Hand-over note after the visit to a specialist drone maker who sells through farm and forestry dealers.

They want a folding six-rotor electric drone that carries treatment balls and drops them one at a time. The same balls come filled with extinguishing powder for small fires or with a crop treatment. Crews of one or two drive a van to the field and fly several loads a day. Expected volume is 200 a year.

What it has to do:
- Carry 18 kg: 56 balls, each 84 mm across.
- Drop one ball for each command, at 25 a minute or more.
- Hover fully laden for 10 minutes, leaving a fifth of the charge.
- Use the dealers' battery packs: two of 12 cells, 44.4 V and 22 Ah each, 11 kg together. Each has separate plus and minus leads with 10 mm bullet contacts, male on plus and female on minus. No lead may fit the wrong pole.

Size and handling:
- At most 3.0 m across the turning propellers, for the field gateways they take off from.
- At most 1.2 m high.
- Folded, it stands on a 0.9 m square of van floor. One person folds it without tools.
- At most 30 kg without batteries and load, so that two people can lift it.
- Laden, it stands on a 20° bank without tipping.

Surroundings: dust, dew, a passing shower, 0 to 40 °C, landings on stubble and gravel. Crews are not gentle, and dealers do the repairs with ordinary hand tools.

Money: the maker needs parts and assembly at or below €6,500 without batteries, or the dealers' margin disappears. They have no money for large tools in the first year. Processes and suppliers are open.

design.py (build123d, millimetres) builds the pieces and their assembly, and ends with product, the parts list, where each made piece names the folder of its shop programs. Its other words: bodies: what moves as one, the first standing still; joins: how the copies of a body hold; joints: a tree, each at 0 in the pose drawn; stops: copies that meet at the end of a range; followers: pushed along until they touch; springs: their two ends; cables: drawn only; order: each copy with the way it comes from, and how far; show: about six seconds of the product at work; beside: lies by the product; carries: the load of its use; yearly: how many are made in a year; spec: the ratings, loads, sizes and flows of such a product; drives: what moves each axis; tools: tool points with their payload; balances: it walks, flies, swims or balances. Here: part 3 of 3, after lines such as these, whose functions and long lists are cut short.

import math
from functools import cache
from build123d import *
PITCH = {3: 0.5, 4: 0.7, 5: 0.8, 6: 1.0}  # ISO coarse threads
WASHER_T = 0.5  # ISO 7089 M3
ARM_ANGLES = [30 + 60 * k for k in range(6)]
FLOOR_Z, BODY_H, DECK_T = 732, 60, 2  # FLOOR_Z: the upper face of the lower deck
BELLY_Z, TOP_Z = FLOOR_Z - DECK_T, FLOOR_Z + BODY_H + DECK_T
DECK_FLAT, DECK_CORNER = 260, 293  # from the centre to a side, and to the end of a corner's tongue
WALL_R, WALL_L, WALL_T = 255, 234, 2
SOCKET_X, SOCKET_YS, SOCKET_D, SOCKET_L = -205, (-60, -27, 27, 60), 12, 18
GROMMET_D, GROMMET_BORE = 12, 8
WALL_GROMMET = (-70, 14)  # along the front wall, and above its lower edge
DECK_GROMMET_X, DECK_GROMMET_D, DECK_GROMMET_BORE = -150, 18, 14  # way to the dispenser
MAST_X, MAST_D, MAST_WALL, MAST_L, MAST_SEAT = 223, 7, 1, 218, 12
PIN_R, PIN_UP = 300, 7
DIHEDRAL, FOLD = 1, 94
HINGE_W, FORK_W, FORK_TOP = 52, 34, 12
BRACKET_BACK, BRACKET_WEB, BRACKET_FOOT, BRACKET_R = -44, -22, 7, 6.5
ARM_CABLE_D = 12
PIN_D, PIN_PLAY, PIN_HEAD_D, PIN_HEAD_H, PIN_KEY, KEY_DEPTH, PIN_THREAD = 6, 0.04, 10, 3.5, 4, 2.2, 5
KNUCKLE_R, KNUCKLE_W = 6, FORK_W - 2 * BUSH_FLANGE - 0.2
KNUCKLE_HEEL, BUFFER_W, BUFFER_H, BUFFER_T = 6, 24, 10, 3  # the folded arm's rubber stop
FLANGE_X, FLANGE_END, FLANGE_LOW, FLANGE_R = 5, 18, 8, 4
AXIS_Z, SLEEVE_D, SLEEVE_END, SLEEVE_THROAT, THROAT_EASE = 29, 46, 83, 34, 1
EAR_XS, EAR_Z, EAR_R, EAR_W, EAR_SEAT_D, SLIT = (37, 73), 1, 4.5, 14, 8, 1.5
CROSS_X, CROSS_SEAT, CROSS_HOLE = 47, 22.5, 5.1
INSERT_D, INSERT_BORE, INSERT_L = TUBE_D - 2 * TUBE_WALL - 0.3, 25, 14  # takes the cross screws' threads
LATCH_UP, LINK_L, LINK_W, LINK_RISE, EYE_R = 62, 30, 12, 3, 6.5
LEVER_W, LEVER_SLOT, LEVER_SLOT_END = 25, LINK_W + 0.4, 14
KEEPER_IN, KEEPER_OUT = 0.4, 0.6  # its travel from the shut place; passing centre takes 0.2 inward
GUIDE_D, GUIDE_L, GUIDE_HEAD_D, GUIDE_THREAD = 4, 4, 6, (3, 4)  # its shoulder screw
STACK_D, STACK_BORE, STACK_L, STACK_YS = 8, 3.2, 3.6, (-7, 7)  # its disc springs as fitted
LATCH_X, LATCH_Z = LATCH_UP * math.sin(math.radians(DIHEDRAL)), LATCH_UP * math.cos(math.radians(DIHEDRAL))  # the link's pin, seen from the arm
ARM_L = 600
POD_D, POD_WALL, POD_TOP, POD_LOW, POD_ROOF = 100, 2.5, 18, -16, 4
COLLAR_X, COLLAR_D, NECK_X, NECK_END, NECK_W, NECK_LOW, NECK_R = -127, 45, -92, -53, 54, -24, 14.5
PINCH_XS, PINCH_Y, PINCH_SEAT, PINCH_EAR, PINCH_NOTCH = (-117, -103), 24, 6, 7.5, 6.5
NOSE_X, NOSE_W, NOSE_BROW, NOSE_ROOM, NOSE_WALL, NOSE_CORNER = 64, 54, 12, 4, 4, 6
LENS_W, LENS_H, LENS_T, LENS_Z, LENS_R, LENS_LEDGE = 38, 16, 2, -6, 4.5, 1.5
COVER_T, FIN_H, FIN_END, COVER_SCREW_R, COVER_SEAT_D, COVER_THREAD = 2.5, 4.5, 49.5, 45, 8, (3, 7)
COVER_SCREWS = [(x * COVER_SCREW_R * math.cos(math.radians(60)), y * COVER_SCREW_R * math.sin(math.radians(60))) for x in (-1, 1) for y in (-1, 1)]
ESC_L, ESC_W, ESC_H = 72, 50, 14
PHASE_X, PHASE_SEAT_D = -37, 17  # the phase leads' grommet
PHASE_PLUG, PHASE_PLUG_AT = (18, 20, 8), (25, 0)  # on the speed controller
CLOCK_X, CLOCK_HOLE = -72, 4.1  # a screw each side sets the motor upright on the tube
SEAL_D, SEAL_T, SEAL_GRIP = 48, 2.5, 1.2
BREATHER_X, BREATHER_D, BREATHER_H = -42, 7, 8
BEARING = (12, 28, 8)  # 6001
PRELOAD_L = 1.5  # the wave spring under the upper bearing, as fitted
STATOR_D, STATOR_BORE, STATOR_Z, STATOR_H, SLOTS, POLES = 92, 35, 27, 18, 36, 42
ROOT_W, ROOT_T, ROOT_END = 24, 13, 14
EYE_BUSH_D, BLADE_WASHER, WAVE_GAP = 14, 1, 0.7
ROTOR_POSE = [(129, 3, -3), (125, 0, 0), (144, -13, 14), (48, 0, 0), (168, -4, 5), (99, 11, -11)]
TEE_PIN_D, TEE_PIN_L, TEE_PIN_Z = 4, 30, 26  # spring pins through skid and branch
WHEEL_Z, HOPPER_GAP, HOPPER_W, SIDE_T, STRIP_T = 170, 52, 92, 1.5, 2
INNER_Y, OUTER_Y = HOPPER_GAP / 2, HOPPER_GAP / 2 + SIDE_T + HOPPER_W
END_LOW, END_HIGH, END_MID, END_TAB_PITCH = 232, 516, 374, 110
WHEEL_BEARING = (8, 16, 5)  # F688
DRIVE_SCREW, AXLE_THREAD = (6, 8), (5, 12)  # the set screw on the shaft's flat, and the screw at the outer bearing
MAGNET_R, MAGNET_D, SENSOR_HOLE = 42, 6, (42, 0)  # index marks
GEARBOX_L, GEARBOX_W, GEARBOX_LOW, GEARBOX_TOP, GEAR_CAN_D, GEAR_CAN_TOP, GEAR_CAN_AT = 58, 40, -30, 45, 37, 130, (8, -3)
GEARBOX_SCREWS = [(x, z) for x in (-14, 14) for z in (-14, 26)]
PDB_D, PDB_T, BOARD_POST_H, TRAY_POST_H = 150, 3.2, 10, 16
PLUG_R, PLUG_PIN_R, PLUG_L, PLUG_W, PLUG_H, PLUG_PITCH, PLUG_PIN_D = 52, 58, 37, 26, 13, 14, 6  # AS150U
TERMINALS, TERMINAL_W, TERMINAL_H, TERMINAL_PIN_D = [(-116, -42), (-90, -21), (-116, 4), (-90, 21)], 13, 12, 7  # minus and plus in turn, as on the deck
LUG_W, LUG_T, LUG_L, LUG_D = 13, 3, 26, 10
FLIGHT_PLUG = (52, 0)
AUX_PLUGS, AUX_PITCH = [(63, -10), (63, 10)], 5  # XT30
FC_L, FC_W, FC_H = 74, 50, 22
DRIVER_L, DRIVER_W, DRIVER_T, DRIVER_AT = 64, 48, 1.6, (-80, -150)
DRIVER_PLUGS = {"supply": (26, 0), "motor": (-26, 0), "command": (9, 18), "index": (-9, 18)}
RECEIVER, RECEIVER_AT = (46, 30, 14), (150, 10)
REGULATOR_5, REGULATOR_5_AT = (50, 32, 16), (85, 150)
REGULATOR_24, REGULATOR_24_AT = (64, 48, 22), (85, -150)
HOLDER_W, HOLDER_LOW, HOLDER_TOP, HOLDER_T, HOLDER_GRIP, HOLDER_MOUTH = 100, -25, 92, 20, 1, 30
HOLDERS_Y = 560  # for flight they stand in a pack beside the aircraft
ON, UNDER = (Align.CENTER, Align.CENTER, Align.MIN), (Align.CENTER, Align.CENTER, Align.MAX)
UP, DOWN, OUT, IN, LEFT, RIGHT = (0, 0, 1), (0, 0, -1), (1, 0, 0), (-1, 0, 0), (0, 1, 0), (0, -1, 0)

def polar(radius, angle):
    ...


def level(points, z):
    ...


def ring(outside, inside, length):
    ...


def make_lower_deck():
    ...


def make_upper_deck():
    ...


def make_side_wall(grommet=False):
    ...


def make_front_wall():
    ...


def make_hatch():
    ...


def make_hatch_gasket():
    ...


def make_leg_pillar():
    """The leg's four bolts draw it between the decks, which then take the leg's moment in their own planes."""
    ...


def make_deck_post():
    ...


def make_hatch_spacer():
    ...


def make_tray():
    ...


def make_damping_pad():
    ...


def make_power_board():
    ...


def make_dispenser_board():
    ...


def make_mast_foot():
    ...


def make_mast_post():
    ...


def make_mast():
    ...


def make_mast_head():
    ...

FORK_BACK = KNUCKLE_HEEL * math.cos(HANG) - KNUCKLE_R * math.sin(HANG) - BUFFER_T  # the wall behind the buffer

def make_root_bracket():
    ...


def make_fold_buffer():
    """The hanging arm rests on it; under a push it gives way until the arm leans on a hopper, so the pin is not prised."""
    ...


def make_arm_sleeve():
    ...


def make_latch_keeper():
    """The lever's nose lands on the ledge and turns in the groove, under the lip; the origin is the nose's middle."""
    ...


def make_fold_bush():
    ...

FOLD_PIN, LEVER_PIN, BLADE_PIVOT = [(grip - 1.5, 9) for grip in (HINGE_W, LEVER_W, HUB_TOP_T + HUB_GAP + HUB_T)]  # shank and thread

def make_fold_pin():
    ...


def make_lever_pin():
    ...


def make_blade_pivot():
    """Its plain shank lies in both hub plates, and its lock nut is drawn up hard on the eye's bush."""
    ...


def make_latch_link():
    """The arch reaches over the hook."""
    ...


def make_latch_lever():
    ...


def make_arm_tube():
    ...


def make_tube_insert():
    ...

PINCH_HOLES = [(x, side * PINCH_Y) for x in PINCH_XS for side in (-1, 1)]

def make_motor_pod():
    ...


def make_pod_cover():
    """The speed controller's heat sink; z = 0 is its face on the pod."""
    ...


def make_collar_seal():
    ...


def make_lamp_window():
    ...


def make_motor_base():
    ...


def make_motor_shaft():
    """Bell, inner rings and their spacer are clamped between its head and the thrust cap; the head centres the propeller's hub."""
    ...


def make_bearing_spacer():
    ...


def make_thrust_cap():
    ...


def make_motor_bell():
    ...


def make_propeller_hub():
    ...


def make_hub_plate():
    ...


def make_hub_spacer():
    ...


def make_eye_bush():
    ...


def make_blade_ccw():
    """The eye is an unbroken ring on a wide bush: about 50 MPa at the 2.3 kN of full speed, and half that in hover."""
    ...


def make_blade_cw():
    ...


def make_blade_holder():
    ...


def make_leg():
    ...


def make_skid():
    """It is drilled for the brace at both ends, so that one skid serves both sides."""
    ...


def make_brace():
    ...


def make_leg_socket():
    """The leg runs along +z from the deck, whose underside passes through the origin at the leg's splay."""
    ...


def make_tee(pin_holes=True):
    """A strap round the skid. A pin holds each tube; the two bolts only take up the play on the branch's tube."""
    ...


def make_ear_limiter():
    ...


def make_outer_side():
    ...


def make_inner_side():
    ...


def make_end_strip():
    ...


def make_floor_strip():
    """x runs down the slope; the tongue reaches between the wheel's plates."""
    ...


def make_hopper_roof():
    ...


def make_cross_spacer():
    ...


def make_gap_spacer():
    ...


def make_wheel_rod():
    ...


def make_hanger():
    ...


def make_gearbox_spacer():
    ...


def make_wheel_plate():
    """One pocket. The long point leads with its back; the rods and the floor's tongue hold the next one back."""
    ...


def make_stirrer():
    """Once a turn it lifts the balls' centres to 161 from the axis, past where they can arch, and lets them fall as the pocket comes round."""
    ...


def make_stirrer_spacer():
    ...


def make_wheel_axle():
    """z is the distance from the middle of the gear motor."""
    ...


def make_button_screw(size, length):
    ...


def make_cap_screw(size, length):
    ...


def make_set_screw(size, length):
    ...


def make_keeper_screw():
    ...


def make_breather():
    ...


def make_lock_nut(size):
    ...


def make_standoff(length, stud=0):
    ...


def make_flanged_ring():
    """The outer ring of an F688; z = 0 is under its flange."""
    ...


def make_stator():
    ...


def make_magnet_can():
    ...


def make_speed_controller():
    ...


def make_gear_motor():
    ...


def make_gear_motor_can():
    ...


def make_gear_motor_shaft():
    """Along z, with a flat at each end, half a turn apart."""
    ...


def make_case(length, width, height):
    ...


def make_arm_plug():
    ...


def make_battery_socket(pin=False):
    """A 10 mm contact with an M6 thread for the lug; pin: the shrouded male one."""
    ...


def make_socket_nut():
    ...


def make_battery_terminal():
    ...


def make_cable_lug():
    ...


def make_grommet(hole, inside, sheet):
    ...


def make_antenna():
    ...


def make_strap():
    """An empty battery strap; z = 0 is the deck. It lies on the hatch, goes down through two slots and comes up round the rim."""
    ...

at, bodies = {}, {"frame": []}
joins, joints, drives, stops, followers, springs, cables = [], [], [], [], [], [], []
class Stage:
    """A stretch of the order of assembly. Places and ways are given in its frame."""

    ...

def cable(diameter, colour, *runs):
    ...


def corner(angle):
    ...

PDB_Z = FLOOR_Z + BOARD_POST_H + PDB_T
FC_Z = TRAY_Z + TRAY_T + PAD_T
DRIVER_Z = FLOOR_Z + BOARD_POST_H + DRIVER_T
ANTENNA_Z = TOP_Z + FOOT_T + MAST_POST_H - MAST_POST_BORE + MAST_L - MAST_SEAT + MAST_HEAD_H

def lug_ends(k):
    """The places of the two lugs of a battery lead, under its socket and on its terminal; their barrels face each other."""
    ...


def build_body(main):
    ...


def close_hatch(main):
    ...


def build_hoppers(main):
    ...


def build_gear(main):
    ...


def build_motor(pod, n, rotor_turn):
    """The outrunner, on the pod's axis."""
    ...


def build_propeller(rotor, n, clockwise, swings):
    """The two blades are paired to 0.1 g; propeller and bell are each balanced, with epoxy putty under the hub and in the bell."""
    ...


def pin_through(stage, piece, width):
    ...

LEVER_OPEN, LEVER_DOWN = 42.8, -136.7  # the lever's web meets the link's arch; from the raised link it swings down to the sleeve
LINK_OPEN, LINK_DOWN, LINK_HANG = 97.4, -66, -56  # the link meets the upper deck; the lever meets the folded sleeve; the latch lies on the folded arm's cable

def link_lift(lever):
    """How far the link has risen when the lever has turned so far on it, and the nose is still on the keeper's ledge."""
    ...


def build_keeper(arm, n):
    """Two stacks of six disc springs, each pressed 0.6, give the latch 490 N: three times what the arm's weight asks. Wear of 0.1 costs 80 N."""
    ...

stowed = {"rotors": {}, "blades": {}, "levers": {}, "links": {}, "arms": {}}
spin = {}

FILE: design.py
def build_arm(main, n, angle, pose):
    bracket, clockwise = f"Root bracket-{n}", n % 2 == 1
    arm = main.aside(corner(angle) * Rot(0, -DIHEDRAL, 0), f"arm {n}")
    sleeve = arm.put("Arm sleeve")
    for way in (LEFT, RIGHT):
        joins.append([arm.fasten("Fold bush", [(0, way[1] * KNUCKLE_W / 2, 0)], way, 15)[0], sleeve, "press"])
    keeper, seat, screw = build_keeper(arm, n)
    boom = arm.aside(Pos(0, 0, AXIS_Z))
    tube = boom.put("Arm tube", Pos(FLANGE_END, 0, 0))
    insert = boom.put("Tube insert", Pos(CROSS_X, 0, 0) * Rot(0, 90, 0), IN, 50)
    grip = boom.put("Cable grip", Pos(CROSS_X - INSERT_L / 2, 0, 0) * Rot(0, 90, 0), IN, 50)
    joins.extend([[insert, tube, "glue"], [grip, insert, "press"]])
    arm.take(f"tube {n}", boom, OUT, 80)
    for way in (LEFT, RIGHT):
        arm.fasten("Button screw M5x10", [(CROSS_X, way[1] * CROSS_SEAT, AXIS_Z)], way)
    arm.fasten("Cap screw M4x14", [(x, EAR_W / 2, EAR_Z) for x in EAR_XS], LEFT)

    seal = arm.put("Collar seal", Pos(ARM_L + COLLAR_X - SEAL_T, 0, AXIS_Z) * Rot(0, 90, 0), OUT, 80)
    pod = arm.aside(Pos(ARM_L, 0, AXIS_Z))
    housing = pod.put("Motor pod")
    joins.append([pod.put("Lamp window", Pos(NOSE_X - LENS_T, 0, LENS_Z) * Location(Plane.YZ), OUT), housing, "glue"])
    joins.append([pod.put("Pod grommet", Pos(PHASE_X, 0, POD_TOP - POD_ROOF)), housing, "snap"])
    rotor_turn = Rot(0, 0, pose[0] - angle)
    stator, can = build_motor(pod, n, rotor_turn)
    sink = pod.aside(Pos(0, 0, POD_LOW))
    cover = sink.put("Pod cover")
    joins.append([sink.put("Speed controller"), cover, "glue"])  # potted on its heat sink
    sink.fasten("Breather", [(BREATHER_X, 0, -COVER_T)], DOWN)
    pod.take(f"controller {n}", sink, DOWN)
    pod.fasten("Button screw M3x8", level(COVER_SCREWS, POD_LOW - COVER_T), DOWN)
    arm.take(f"pod {n}", pod, OUT, 80)
    for way in (LEFT, RIGHT):
        arm.fasten("Button screw M4x10", [(ARM_L + CLOCK_X, way[1] * NECK_W / 2, AXIS_Z)], way)
    arm.within(Pos(ARM_L, 0, AXIS_Z)).fasten("Cap screw M3x12", level(PINCH_HOLES, PINCH_SEAT))
    joins.extend([[sleeve, tube, "clamp"], [housing, tube, "clamp"], [seal, tube, "press"]])

    root = main.within(corner(angle))
    buffer = root.put("Fold buffer", Pos(FORK_BACK, 0, BUFFER_H / 2 - PIN_UP) * Location(Plane.YZ), OUT, 30)
    joins.append([buffer, bracket, "glue"])
    main.take(f"arm {n}", arm, arm.way(OUT), 40)
    pin_through(root, "Fold pin", HINGE_W)
    link = Stage(arm.frame * Pos(LATCH_X, 0, LATCH_Z), f"link {n}", main.steps)
    arch = link.put("Latch link")
    pin_through(link.within(body="frame"), "Fold pin", HINGE_W)
    lever = link.within(Pos(LINK_L, 0, 0), f"lever {n}")
    handle = lever.put("Latch lever", way=OUT, travel=40)
    pin_through(lever, "Lever pin", LEVER_W)

    sense = -1 if clockwise else 1
    square = (90 - pose[0] + angle + 180) % 360 - 180  # the hub lies square to the arm when the blades are stowed
    turned = {f"rotor {n}": sense * square}
    folded = {f"blade fold {n}a": 90 - pose[1], f"blade fold {n}b": -90 - pose[2]}
    lifted, swung = {f"latch lever {n}": LEVER_OPEN}, {f"latch link {n}": LINK_OPEN}
    for key, moves in zip(stowed, (turned, folded, lifted, swung, {f"arm fold {n}": FOLD})):
        stowed[key].update(moves)
    spin[f"rotor {n}"] = sense * square + 1440
    clear = {**turned, **folded, **lifted, **swung}
    arm.hinge(f"arm fold {n}", "frame", arm.body, LEFT, range=[0, FOLD], after=clear, holds_by=[handle, seat])
    link.hinge(f"latch link {n}", "frame", link.body, RIGHT, range=[LINK_DOWN, LINK_OPEN], after={**turned, **folded, f"arm fold {n}": FOLD}, holds_by="hand")
    lever.hinge(f"latch lever {n}", link.body, lever.body, RIGHT, range=[LEVER_DOWN, LEVER_OPEN], after=swung, holds_by=[handle, seat])
    keeper.joint("slide", f"latch keeper {n}", arm.body, keeper.body, OUT, range=[-KEEPER_IN, KEEPER_OUT])
    followers.append({"joint": f"latch keeper {n}", "between": [seat, handle], "toward": 1})
    pod.hinge(f"rotor {n}", arm.body, f"rotor {n}", (0, 0, sense))
    drives.append({"joint": f"rotor {n}", "by": [stator, can], "rated": 4, "peak": 7.6, "speed": 22200})  # 42 and 80 A; hover at 52 kg asks 3.6 N m
    stops.extend([{"joint": f"arm fold {n}", "at": 0, "between": [sleeve, bracket]}, {"joint": f"arm fold {n}", "at": FOLD, "between": [sleeve, buffer]},
                  {"joint": f"latch lever {n}", "at": LEVER_DOWN, "between": [handle, sleeve]}, {"joint": f"latch lever {n}", "at": LEVER_OPEN, "between": [handle, arch]},
                  {"joint": f"latch link {n}", "at": LINK_OPEN, "between": [arch, "Upper deck-1"]}, {"joint": f"latch link {n}", "at": LINK_DOWN, "between": [handle, sleeve]},
                  {"joint": f"latch keeper {n}", "at": -KEEPER_IN, "between": [seat, sleeve]}, {"joint": f"latch keeper {n}", "at": KEEPER_OUT, "between": [seat, screw]}])
    return Stage(pod.frame * rotor_turn, f"rotor {n}", main.steps), n, clockwise, pose[1:]

# Supply rails and their leads:
#   44.4 V, 160 A in hover, 252 A rated, 480 A for seconds: two 12-cell packs (not fitted; they carry their own protection and thermistors)
#     > four 250 A deck contacts, plus female and minus male, so that no lead fits the wrong pole > 4 AWG leads, bolted at both ends > power board.
#     The rotors' feed has no fuse, which could stop them in the air: each controller limits its current.
#     Each arm: AS150U plug > sheathed cable with two 10 AWG cores and a CAN pair > speed controller (80 A, feeds its lamp)
#     > keyed plug > three phase leads > stator. No brake, no encoder.
#     A four-core lead joins power board and flight controller. By CAN the speed controllers take their commands and report their currents,
#     from which the flight controller counts the charge used; a divider gives it the packs' voltage. It warns, returns and lands on both.
#     The bus has a 120 ohm terminator on the power board, and the flight controller's own at the lead's other end.
#   5 V, 3 A: power board > 2 A fuse > XT30 plug > flight regulator > flight controller, which feeds receiver and antenna through their leads.
#     The receiver's aerial leaves the metal body beside the antenna's lead, and is tied to it.
#   24 V, 5 A: power board > 5 A fuse > XT30 plug > dispenser regulator > dispenser board (bridge limited to 1.8 A, the gear motor's peak torque) > two leads > gear motor.
#     The board takes the release command from the flight controller on a two-pin JST PH plug, and feeds and reads the index sensor
#     on a three-pin JST XH plug, so that neither lead fits the other's socket. A resistor holds the command low while nothing drives it.
#   There is no stop button: the radio disarms all drives, and pulling the battery plugs isolates the aircraft.
def wire_arm(n, angle):
    """Inside the body the cable lies in a bow, clear of the legs' pillars: it pays out the 48 mm that the folding arm draws, and springs back."""
    hub, arm = Stage(Rot(0, 0, angle)), Stage(corner(angle) * Rot(0, -DIHEDRAL, 0) * Pos(0, 0, AXIS_Z), f"arm {n}")
    pod, axis_z, plug_z = arm.within(Pos(ARM_L, 0, 0)), FLOOR_Z + PIN_UP + AXIS_Z, PDB_Z + PLUG_H / 2
    hand, bow_z = -1 if angle % 180 == 30 else 1, axis_z if angle % 180 == 90 else plug_z + 1
    bow = [((131, hand * 32, (plug_z + bow_z) / 2), (0.26, hand, 0)), ((172, hand * 64, bow_z), OUT),
           ((214, hand * 32, (axis_z + bow_z) / 2), (0.26, -hand, 0.1)), ((PIN_R + BRACKET_BACK, 0, axis_z), OUT)]
    if 90 < angle < 270:  # the two rear cables bow the other way, up under the deck, and keep off the bare battery terminals
        bow_z = TOP_Z - ARM_CABLE_D
        bow = [((124.5, -hand * 23, (plug_z + bow_z) / 2), (0.3, -hand, 0.6)), ((160, -hand * 46, bow_z), OUT),
               ((199, -hand * 16, (axis_z + bow_z) / 2), (0.26, hand, -0.23)), ((238, hand * 14, axis_z), OUT)]
    cable(ARM_CABLE_D, "black", hub.run(((PLUG_R + PLUG_L, 0, plug_z), OUT), *bow, ((PIN_R - 10, 0, axis_z), OUT)),
          arm.run(((FLANGE_END + 8, 0, 0), OUT), ((ARM_L + COLLAR_X, 0, 0), OUT)), pod.run(((-ESC_L / 2, 0, POD_LOW + ESC_H - 4), OUT)))
    plug_x, plug_z = PHASE_PLUG_AT[0], POD_LOW + ESC_H + PHASE_PLUG[2] / 2
    for k, (x, y) in enumerate(polar(2.1, 120 * k + 90) for k in range(3)):  # their loop lets the cover come 70 mm off the pod
        lane = (0, -4, 4)[k]
        cable(3.5, "black", pod.run(((plug_x - lane, PHASE_PLUG[1] / 2, plug_z), LEFT), ((0, 36 - lane, plug_z), IN), ((PHASE_X + 5 + lane, 16, plug_z), (-0.5, -1, 0)),
                                    ((PHASE_X + x, y, POD_TOP - POD_ROOF - 2), UP), ((PHASE_X + x, y, STATOR_Z), UP)))


def wire_body():
    body = Stage()
    for k in range(len(TERMINALS)):
        socket, terminal = [Stage(place) for place in lug_ends(k)]
        cable(9, ("black", "red")[k % 2], socket.run(((LUG_L, 0, LUG_D / 2), OUT)), terminal.run(((LUG_L, 0, LUG_D / 2), IN)))
    cable(3.5, "black", body.run(((*FLIGHT_PLUG, PDB_Z), UP), ((FLIGHT_PLUG[0], 0, FC_Z), UP), ((FC_L / 2, 0, FC_Z + 16), IN)))
    aerial = ANTENNA_Z + 7
    grommet = (WALL_R, WALL_GROMMET[0], FLOOR_Z + WALL_GROMMET[1])
    outside = [(MAST_X - 4, -12, 935), (DECK_FLAT + 14, -16, TOP_Z + 24), (DECK_FLAT + 30, -34, TOP_Z - 28), ((WALL_R + 10, *grommet[1:]), IN), ((WALL_R - 20, *grommet[1:]), IN)]
    cable(4.5, "black", body.run(((MAST_X - 68, 0, aerial), IN), ((MAST_X - 84, -2, aerial - 28), DOWN), *outside, (130, -36, FC_Z + 4), ((FC_L / 2, -12, FC_Z + 12), IN)))
    cable(1.2, "black", body.within(Pos(0, -2.1, -2.1)).run(*outside), body.run(((RECEIVER_AT[0] + RECEIVER[0] / 2, RECEIVER_AT[1], FLOOR_Z + 8), IN)))
    over, under = PDB_Z + 17, FLOOR_Z + 9  # heights at which the small leads cross the arms' leads
    plug = {name: (DRIVER_AT[0] + x, DRIVER_AT[1] + y) for name, (x, y) in DRIVER_PLUGS.items()}
    for way, colour in ((1, "red"), (-1, "black")):
        for (x, y), size, where in zip(AUX_PLUGS, (REGULATOR_24, REGULATOR_5), (REGULATOR_24_AT, REGULATOR_5_AT)):
            side, lane = math.copysign(1, y), way * AUX_PITCH / 2
            cable(2.5, colour, body.run(((x + lane, y, PDB_Z), UP), ((x + 8 + lane, y + side * 22, over), (0.4, side, 0)), ((where[0] + lane, side * 85, over), (0, side, 0)),
                                        ((where[0] + lane, where[1] - side * size[1] / 2, FLOOR_Z + 11), (0, side, 0))))
        (x, y), lane = plug["supply"], way * 2
        cable(2.5, colour, body.run(((REGULATOR_24_AT[0] - REGULATOR_24[0] / 2, y + 12 + lane, FLOOR_Z + 17), IN), ((10, y + 14 + lane, over), IN), ((x + 18, y + 2 + lane, over), IN), ((x, y + lane, DRIVER_Z), DOWN)))
        x, y = plug["motor"]
        cable(2.5, colour, body.run(((x, y + lane, DRIVER_Z), UP), ((x - 6 + lane, y + 18 + lane, over), LEFT), ((x - 12 + lane, y + 60, under), LEFT), ((DECK_GROMMET_X + 2 + lane, -18, under), LEFT),
                                    ((DECK_GROMMET_X + lane, -2, BELLY_Z - 2), DOWN), ((DECK_GROMMET_X + lane, -2, BELLY_Z - 40), DOWN), ((GEAR_CAN_AT[0] + 5 * lane, GEAR_CAN_AT[1], WHEEL_Z + GEAR_CAN_TOP + 40), DOWN),
                                    ((GEAR_CAN_AT[0] + 5 * lane, GEAR_CAN_AT[1], WHEEL_Z + GEAR_CAN_TOP), DOWN)))
        cable(2, colour, body.run(((REGULATOR_5_AT[0] - 16 + lane, REGULATOR_5_AT[1] - REGULATOR_5[1] / 2, FLOOR_Z + 11), RIGHT), ((20 + lane, FC_W / 2 + 40, FC_Z + 14), RIGHT), ((20 + lane, FC_W / 2, FC_Z + 14), RIGHT)))
    x, y = plug["index"]
    cable(3, "black", body.run(((x, y, DRIVER_Z), UP), ((x - 4, y + 18, over - 4), LEFT), ((x - 10, y + 56, under), LEFT), ((DECK_GROMMET_X + 18, -2, under), (-1, 0.4, 0)), ((DECK_GROMMET_X, 3, BELLY_Z - 4), DOWN),
                               ((DECK_GROMMET_X, 3, BELLY_Z - 40), DOWN), ((SENSOR_HOLE[0], 3, WHEEL_Z + GEAR_CAN_TOP + 40), DOWN), ((SENSOR_HOLE[0], 0, WHEEL_Z + 24), DOWN),
                               ((SENSOR_HOLE[0], -INNER_Y + 4, WHEEL_Z), RIGHT), ((SENSOR_HOLE[0], -INNER_Y - SIDE_T, WHEEL_Z), RIGHT)))
    cable(3, "black", body.run(((-20, -FC_W / 2, FC_Z + 14), RIGHT), ((-30, -80, FC_Z + 10), (-0.5, -1, 0)), ((*plug["command"], DRIVER_Z), DOWN)))
    cable(3, "black", body.run(((FC_L / 2, 12, FC_Z + 8), OUT), ((RECEIVER_AT[0] - RECEIVER[0] / 2, RECEIVER_AT[1], FLOOR_Z + 8), OUT)))


order = Stage()
build_body(order)
build_hoppers(order)
build_gear(order)
rotors = [build_arm(order, k + 1, angle, pose) for k, (angle, pose) in enumerate(zip(ARM_ANGLES, ROTOR_POSE))]
close_hatch(order)
for rotor in rotors:
    build_propeller(*rotor)
holders = [order.put("Blade holder", Pos(0, HOLDERS_Y + k * (HOLDER_T + 1), HOLDER_TOP) * Rot(-90, 0, 0)) for k in range(len(ARM_ANGLES))]
for k, angle in enumerate(ARM_ANGLES):
    wire_arm(k + 1, angle)
wire_body()


def copies(piece, shape):
    return [place * shape for place in at[piece]]


if __name__ == "__main__":
    assembly = Compound(children=[
        *copies("Lower deck", make_lower_deck()),  # Lower deck
        *copies("Upper deck", make_upper_deck()),  # Upper deck
        *copies("Side wall", make_side_wall()),  # Side wall
        *copies("Front wall", make_front_wall()),  # Front wall
        *copies("Hatch", make_hatch()),  # Hatch
        *copies("Hatch gasket", make_hatch_gasket()),  # Hatch gasket
        *copies("Leg pillar", make_leg_pillar()),  # Leg pillar
        *copies("Deck post", make_deck_post()),  # Deck post
        *copies("Hatch spacer", make_hatch_spacer()),  # Hatch spacer
        *copies("Tray", make_tray()),  # Tray
        *copies("Damping pad", make_damping_pad()),  # Damping pad
        *copies("Power board", make_power_board()),  # Power board
        *copies("Dispenser board", make_dispenser_board()),  # Dispenser board
        *copies("Mast foot", make_mast_foot()),  # Mast foot
        *copies("Mast post", make_mast_post()),  # Mast post
        *copies("Mast", make_mast()),  # Mast
        *copies("Mast head", make_mast_head()),  # Mast head
        *copies("Root bracket", make_root_bracket()),  # Root bracket
        *copies("Arm sleeve", make_arm_sleeve()),  # Arm sleeve
        *copies("Fold bush", make_fold_bush()),  # Fold bush
        *copies("Fold buffer", make_fold_buffer()),  # Fold buffer
        *copies("Fold pin", make_fold_pin()),  # Fold pin
        *copies("Lever pin", make_lever_pin()),  # Lever pin
        *copies("Latch link", make_latch_link()),  # Latch link
        *copies("Latch lever", make_latch_lever()),  # Latch lever
        *copies("Latch keeper", make_latch_keeper()),  # Latch keeper
        *copies("Arm tube", make_arm_tube()),  # Arm tube
        *copies("Tube insert", make_tube_insert()),  # Tube insert
        *copies("Motor pod", make_motor_pod()),  # Motor pod
        *copies("Pod cover", make_pod_cover()),  # Pod cover
        *copies("Collar seal", make_collar_seal()),  # Collar seal
        *copies("Lamp window", make_lamp_window()),  # Lamp window
        *copies("Motor base", make_motor_base()),  # Motor base
        *copies("Motor shaft", make_motor_shaft()),  # Motor shaft
        *copies("Bearing spacer", make_bearing_spacer()),  # Bearing spacer
        *copies("Thrust cap", make_thrust_cap()),  # Thrust cap
        *copies("Motor bell", make_motor_bell()),  # Motor bell
        *copies("Propeller hub", make_propeller_hub()),  # Propeller hub
        *copies("Hub plate", make_hub_plate()),  # Hub plate
        *copies("Hub spacer", make_hub_spacer()),  # Hub spacer
        *copies("Blade pivot", make_blade_pivot()),  # Blade pivot
        *copies("Eye bush", make_eye_bush()),  # Eye bush
        *copies("Clockwise blade", make_blade_cw()),  # Clockwise blade
        *copies("Anticlockwise blade", make_blade_ccw()),  # Anticlockwise blade
        *copies("Blade holder", make_blade_holder()),  # Blade holder
        *copies("Leg socket", make_leg_socket()),  # Leg socket
        *copies("Leg", make_leg()),  # Leg
        *copies("Skid", make_skid()),  # Skid
        *copies("Brace", make_brace()),  # Brace
        *copies("Tee", make_tee()),  # Tee
        *copies("Ear limiter", make_ear_limiter()),  # Ear limiter
        *copies("Outer side", make_outer_side()),  # Outer side
        *copies("Inner side", make_inner_side()),  # Inner side
        *copies("End strip", make_end_strip()),  # End strip
        *copies("Floor strip", make_floor_strip()),  # Floor strip
        *copies("Hopper roof", make_hopper_roof()),  # Hopper roof
        *copies("Cross spacer", make_cross_spacer()),  # Cross spacer
        *copies("Gap spacer", make_gap_spacer()),  # Gap spacer
        *copies("Hanger", make_hanger()),  # Hanger
        *copies("Gearbox spacer", make_gearbox_spacer()),  # Gearbox spacer
        *copies("Wheel plate", make_wheel_plate()),  # Wheel plate
        *copies("Wheel rod", make_wheel_rod()),  # Wheel rod
        *copies("Stirrer", make_stirrer()),  # Stirrer
        *copies("Stirrer spacer", make_stirrer_spacer()),  # Stirrer spacer
        *copies("Wheel axle", make_wheel_axle()),  # Wheel axle
        *copies("Stator", make_stator()),  # Stator
        *copies("Magnet can", make_magnet_can()),  # Magnet can
        *copies("Motor bearing outer", ring(BEARING[1], 17.5, BEARING[2])),  # Motor bearing outer
        *copies("Motor bearing inner", ring(17.1, BEARING[0], BEARING[2])),  # Motor bearing inner
        *copies("Bearing spring", ring(27.6, 24, PRELOAD_L)),  # Bearing spring
        *copies("Speed controller", make_speed_controller()),  # Speed controller
        *copies("Gear motor", make_gear_motor()),  # Gear motor
        *copies("Gear motor can", make_gear_motor_can()),  # Gear motor can
        *copies("Gear motor shaft", make_gear_motor_shaft()),  # Gear motor shaft
        *copies("Wheel bearing outer", make_flanged_ring()),  # Wheel bearing outer
        *copies("Wheel bearing inner", ring(10.6, WHEEL_BEARING[0], WHEEL_BEARING[2])),  # Wheel bearing inner
        *copies("Index sensor", make_case(16, 20, 4)),  # Index sensor
        *copies("Index magnet", Cylinder(MAGNET_D / 2, 3, align=ON)),  # Index magnet
        *copies("Flight controller", make_case(FC_L, FC_W, FC_H)),  # Flight controller
        *copies("Receiver", make_case(*RECEIVER)),  # Receiver
        *copies("Flight regulator", make_case(*REGULATOR_5)),  # Flight regulator
        *copies("Dispenser regulator", make_case(*REGULATOR_24)),  # Dispenser regulator
        *copies("Antenna", make_antenna()),  # Antenna
        *copies("Arm plug", make_arm_plug()),  # Arm plug
        *copies("Plus socket", make_battery_socket()),  # Plus socket
        *copies("Minus socket", make_battery_socket(pin=True)),  # Minus socket
        *copies("Socket nut", make_socket_nut()),  # Socket nut
        *copies("Battery terminal", make_battery_terminal()),  # Battery terminal
        *copies("Cable lug", make_cable_lug()),  # Cable lug
        *copies("Battery strap", make_strap()),  # Battery strap
        *copies("Deck grommet", make_grommet(DECK_GROMMET_D, DECK_GROMMET_BORE, DECK_T)),  # Deck grommet
        *copies("Wall grommet", make_grommet(GROMMET_D, GROMMET_BORE, WALL_T)),  # Wall grommet
        *copies("Pod grommet", make_grommet(GROMMET_D, GROMMET_BORE, WALL_T)),  # Pod grommet
        *copies("Cable grip", ring(INSERT_BORE + 0.4, ARM_CABLE_D, INSERT_L)),  # Cable grip
        *copies("Breather", make_breather()),  # Breather
        *copies("Board post", make_standoff(BOARD_POST_H)),  # Board post
        *copies("Tray post", make_standoff(TRAY_POST_H, 6)),  # Tray post
        *copies("Blade washer", ring(ROOT_W, EYE_BUSH_D + 0.2, BLADE_WASHER)),  # Blade washer
        *copies("Wave washer", ring(22, EYE_BUSH_D + 0.5, WAVE_GAP)),  # Wave washer
        *copies("Washer M3", ring(7, 3.2, WASHER_T)),  # Washer M3
        *copies("Tee pin", ring(TEE_PIN_D, TEE_PIN_D - 1.6, TEE_PIN_L)),  # Tee pin
        *copies("Set screw", make_set_screw(*DRIVE_SCREW)),  # Set screw
        *copies("Latch spring", ring(STACK_D, STACK_BORE, STACK_L)),  # Latch spring
        *copies("Keeper screw", make_keeper_screw()),  # Keeper screw
        *copies("Deck screw", make_button_screw(4, 8)),  # Deck screw
        *copies("Hatch screw", make_button_screw(4, 16)),  # Hatch screw
        *copies("Leg bolt", make_cap_screw(4, 70)),  # Leg bolt
        *copies("Button screw M3x6", make_button_screw(3, 6)),  # Button screw M3x6
        *copies("Button screw M3x8", make_button_screw(3, 8)),  # Button screw M3x8
        *copies("Button screw M4x10", make_button_screw(4, 10)),  # Button screw M4x10
        *copies("Button screw M4x16", make_button_screw(4, 16)),  # Button screw M4x16
        *copies("Button screw M4x35", make_button_screw(4, 35)),  # Button screw M4x35
        *copies("Button screw M5x10", make_button_screw(5, 10)),  # Button screw M5x10
        *copies("Button screw M5x12", make_button_screw(5, 12)),  # Button screw M5x12
        *copies("Button screw M6x10", make_button_screw(6, 10)),  # Button screw M6x10
        *copies("Cap screw M3x8", make_cap_screw(3, 8)),  # Cap screw M3x8
        *copies("Cap screw M3x12", make_cap_screw(3, 12)),  # Cap screw M3x12
        *copies("Cap screw M3x16", make_cap_screw(3, 16)),  # Cap screw M3x16
        *copies("Cap screw M4x14", make_cap_screw(4, 14)),  # Cap screw M4x14
        *copies("Cap screw M4x40", make_cap_screw(4, 40)),  # Cap screw M4x40
        *copies("Lock nut M3", make_lock_nut(3)),  # Lock nut M3
        *copies("Lock nut M4", make_lock_nut(4)),  # Lock nut M4
        *copies("Lock nut M5", make_lock_nut(5)),  # Lock nut M5
    ])


# ---------------------------------------------------------------- the product
LAMINATE = ("phenolic laminate", "#2a2828 plastic")
FILLED_NYLON = ("PA6-GF30", "#2e2f31 plastic")
BRIGHT, BLACK = ("aluminium 6061-T6", "aluminium"), ("aluminium 6061-T6", "black anodised")
STRONG, STAINLESS = ("aluminium 7075-T6", "aluminium"), ("stainless steel 303", "stainless steel")
MADE = {
    LAMINATE: ["Side wall", "Front wall", "Hatch", "Tray", "Outer side", "Inner side", "End strip", "Floor strip", "Wheel plate"],
    FILLED_NYLON: ["Clockwise blade", "Anticlockwise blade", "Tee"],  # blades moulded, tees milled from bar
    BRIGHT: ["Root bracket", "Arm sleeve", "Deck post", "Hub spacer", "Gearbox spacer", "Wheel axle", "Tube insert", "Leg pillar", "Ear limiter"],
    BLACK: ["Hopper roof", "Hatch spacer", "Mast foot", "Mast post", "Mast head", "Motor pod", "Pod cover", "Motor base", "Motor bell", "Propeller hub", "Hub plate", "Leg socket", "Leg", "Skid", "Brace",
            "Lower deck", "Upper deck", "Mast", "Arm tube", "Cross spacer", "Gap spacer", "Hanger", "Wheel rod", "Stirrer spacer"],
    STRONG: ["Latch link", "Latch lever"],
    STAINLESS: ["Motor shaft", "Bearing spacer", "Thrust cap", "Latch keeper", "Eye bush"],
    ("alloy steel 42CrMo4", "nickel"): ["Fold pin", "Lever pin", "Blade pivot"],  # tempered bar, about 30 HRC
    ("phosphor bronze", "bronze"): ["Fold bush"],
    ("acrylic", "#f3e6d2 plastic"): ["Lamp window"],
    ("acetal (POM)", "black plastic"): ["Stirrer"],
    ("foam", "dark grey foam"): ["Damping pad", "Hatch gasket", "Blade holder"],  # closed-cell
    ("rubber EPDM", "black rubber"): ["Fold buffer", "Collar seal"],
    ("FR4", "green plastic"): ["Power board", "Dispenser board"],
}
pieces = {name: {"folder": name.lower().replace(" ", "_"), "material": material, "finish": finish} for (material, finish), names in MADE.items() for name in names}


def thread(size, start, end, male=False, pitch=None):
    return {"male": male, "d": size, "pitch": pitch or PITCH[size], "from": list(start), "to": list(end)}


for name, (shank, length) in (("Fold pin", FOLD_PIN), ("Lever pin", LEVER_PIN), ("Blade pivot", BLADE_PIVOT)):
    pieces[name]["threads"] = [thread(PIN_THREAD, (0, 0, -shank - 1.5), (0, 0, -shank - length), True)]

MOTOR = "frameless outrunner motor 9218, 36 slots and 42 poles, 100 rpm/V, 44.4 V 3 kW"
GEAR_MOTOR = "worm gear motor 24 V 30 W, 16 rpm, twin 8 mm shaft with flats"
FLANGED = "flanged ball bearing F688-2RS, 8 x 16 x 5"
SOCKET_THREADS = [thread(SOCKET_D, (0, 0, -1), (0, 0, -12), True, 1), thread(6, (0, 0, -SOCKET_L), (0, 0, 10 - SOCKET_L))]
pieces.update({
    "Stator": {"bought": MOTOR, "finish": "copper", "grams": 320},
    "Magnet can": {"bought": MOTOR, "finish": "#2b2a2c paint", "grams": 190},
    "Motor bearing outer": {"bought": "BEARING 6001"},
    "Motor bearing inner": {"bought": "BEARING 6001"},
    "Bearing spring": {"bought": "wave spring for a 28 mm bearing seat, free height 3, 60 N at 1.5", "material": "spring steel", "finish": "steel", "grams": 0.8},
    "Speed controller": {"bought": "potted speed controller 80 A 52 V with CAN, current telemetry, keyed motor plug and navigation lamp", "finish": "black plastic", "grams": 90},
    "Gear motor": {"bought": GEAR_MOTOR, "finish": "aluminium", "grams": 220,
                   "threads": [thread(4, (x, side * GEARBOX_W / 2, z), (x, side * (GEARBOX_W / 2 - 10), z)) for x, z in GEARBOX_SCREWS for side in (-1, 1)]},
    "Gear motor can": {"bought": GEAR_MOTOR, "finish": "black paint", "grams": 260},
    "Gear motor shaft": {"bought": GEAR_MOTOR, "finish": "steel", "grams": 45},
    "Wheel bearing outer": {"bought": FLANGED, "finish": "steel", "grams": 3},
    "Wheel bearing inner": {"bought": FLANGED, "finish": "steel", "grams": 1.5},
    "Index sensor": {"bought": "Hall switch 5 V in a flat case", "finish": "black plastic", "grams": 3},
    "Index magnet": {"bought": "MAGNET 6x3"},
    "Flight controller": {"bought": "flight controller 5 V 4 W with gyroscopes, accelerometers, barometer, CAN and battery input", "finish": "dark grey paint", "grams": 90},
    "Receiver": {"bought": "radio receiver 2.4 GHz 5 V 1 W", "finish": "black plastic", "grams": 20},
    "Flight regulator": {"bought": "step-down regulator 52 V to 5 V 3 A, fused", "finish": "black plastic", "grams": 40},
    "Dispenser regulator": {"bought": "step-down regulator 52 V to 24 V 5 A, fused", "finish": "aluminium", "grams": 110},
    "Antenna": {"bought": "satellite antenna with compass, 5 V", "finish": "#2c3034 plastic", "grams": 75},
    "Arm plug": {"bought": "AS150U keyed plug and board socket with signal pins, 75 A steady, 150 A peak", "finish": "black plastic", "grams": 28},
    "Plus socket": {"bought": "anti-spark panel socket for a 10 mm bullet, sealed, red, 250 A", "finish": "#d8281e plastic", "grams": 18, "threads": SOCKET_THREADS},
    "Minus socket": {"bought": "shrouded panel pin, 10 mm bullet, sealed, black, 250 A", "finish": "black plastic", "grams": 18, "threads": SOCKET_THREADS},
    "Socket nut": {"bought": "plastic panel nut M12x1", "finish": "black plastic", "grams": 0.6, "threads": [thread(SOCKET_D, (0, 0, 0), (0, 0, 4), pitch=1)]},
    "Battery terminal": {"bought": "tinned brass board terminal M6, 250 A", "material": "brass C360", "finish": "tin", "grams": 16, "threads": [thread(6, (0, 0, TERMINAL_H), (0, 0, TERMINAL_H - 10))]},
    "Cable lug": {"bought": "crimp lug for 4 AWG and M6", "material": "copper", "finish": "tin", "grams": 11},
    "Battery strap": {"bought": "hook-and-loop battery strap 50 x 1000 with buckle", "material": "fabric", "finish": "#2c2c2e fabric", "grams": 35},
    "Deck grommet": {"bought": "rubber grommet for an 18 mm hole", "material": "rubber", "finish": "black rubber", "grams": 1.5},
    "Wall grommet": {"bought": "rubber grommet for a 12 mm hole", "material": "rubber", "finish": "black rubber", "grams": 1},
    "Pod grommet": {"bought": "rubber grommet for a 12 mm hole", "material": "rubber", "finish": "black rubber", "grams": 1},
    "Cable grip": {"bought": "slit rubber cable insert, 12 mm cable in a 25 mm bore", "material": "rubber", "finish": "black rubber", "grams": 6},
    "Breather": {"bought": "membrane breather plug M4", "finish": "black plastic", "grams": 0.6, "threads": [thread(4, (0, 0, 0), (0, 0, -4), True)]},
    "Board post": {"bought": "brass standoff M3 x 10, tapped through", "material": "brass C360", "finish": "brass", "grams": 1.7, "threads": [thread(3, (0, 0, BOARD_POST_H), (0, 0, 0))]},
    "Tray post": {"bought": "brass standoff M3 x 16 with stud", "material": "brass C360", "finish": "brass", "grams": 3.5,
                  "threads": [thread(3, (0, 0, TRAY_POST_H), (0, 0, TRAY_POST_H - 7)), thread(3, (0, 0, 0), (0, 0, -6), True)]},
    "Blade washer": {"bought": "nylon shim washer 14.2 x 24 x 1", "material": "PA6", "finish": "black plastic", "grams": 0.3},
    "Wave washer": {"bought": "wave spring washer 14.5 x 22 x 0.3, free height 2, 80 N at 0.7", "material": "stainless spring steel 301", "finish": "stainless steel", "grams": 0.5},
    "Washer M3": {"bought": "ISO7089 M3", "finish": "stainless steel"},
    "Tee pin": {"bought": "spring pin ISO 8752 4 x 30, stainless", "material": "stainless steel 304", "finish": "stainless steel", "grams": 1.8},
    "Set screw": {"bought": "ISO4026 M6x8"},
    "Latch spring": {"bought": "six disc springs 8 x 3.2 x 0.5 in series, free length 4.2, 245 N at 3.6", "material": "spring steel", "finish": "steel", "grams": 1},
    "Keeper screw": {"bought": "shoulder screw, shoulder 4 x 4, M3 x 4", "material": "stainless steel 304", "finish": "stainless steel", "grams": 1.2,
                     "threads": [thread(GUIDE_THREAD[0], (0, 0, 0), (0, 0, -GUIDE_THREAD[1]), True)]},
    "Leg bolt": {"bought": "ISO4762 M4x70", "finish": "blackened steel"},
    "Deck screw": {"bought": "ISO7380 M4x8", "finish": "blackened steel"},
    "Hatch screw": {"bought": "ISO7380 M4x16", "finish": "blackened steel"},
})
STANDARDS = {"Button screw": "ISO7380", "Cap screw": "ISO4762", "Lock nut": "ISO10511"}
pieces.update({name: {"bought": name.replace(kind, standard), "finish": "stainless steel"} for name in at for kind, standard in STANDARDS.items() if name.startswith(kind)})

product = {
    "name": "Folding hexacopter with twin ball hoppers",
    "yearly": 200,
    "pieces": pieces,
    "bodies": bodies,
    "joins": joins,
    "joints": joints,
    "stops": stops,
    "followers": followers,
    "springs": springs,
    "drives": drives,
    "tools": [{"on": "Inner side-1", "at": [0, 0, WHEEL_Z + END_MID - 100], "payload_kg": 18}],
    "balances": True,
    "beside": holders,
    "carries": [{"on": [f"Floor strip-{k + 1}" for k in range(4)], "newtons": 177}, {"on": ["Hatch-1"], "newtons": 108}],  # 56 balls, and the batteries
    "cables": cables,
    "order": order.steps,
    "show": [
        {"move": {**spin, "dispenser": 360}, "seconds": 2.8, "steady": True},
        {"move": stowed["blades"], "seconds": 0.7},
        *[{"move": {**dict.fromkeys(stowed["levers"], lever), **dict.fromkeys(stowed["links"], link_lift(lever))}, "seconds": 0.12, "steady": True}
          for lever in (LEVER_OPEN * k / 4 for k in range(1, 5))],
        {"move": stowed["links"], "seconds": 0.4},
        {"move": stowed["arms"], "seconds": 1.5},
        {"move": {**dict.fromkeys(stowed["levers"], 0), **dict.fromkeys(stowed["links"], LINK_HANG)}, "seconds": 0.5},
    ],
    "spec": {
        "grams": 23400,
        "volts": 44.4,
        "loads": [{"on": "Motor pod-1", "newtons": 170, "way": list(UP), "at": [*polar(PIN_R + ARM_L, ARM_ANGLES[0]), 780]}],  # one rotor at full speed
    },
}
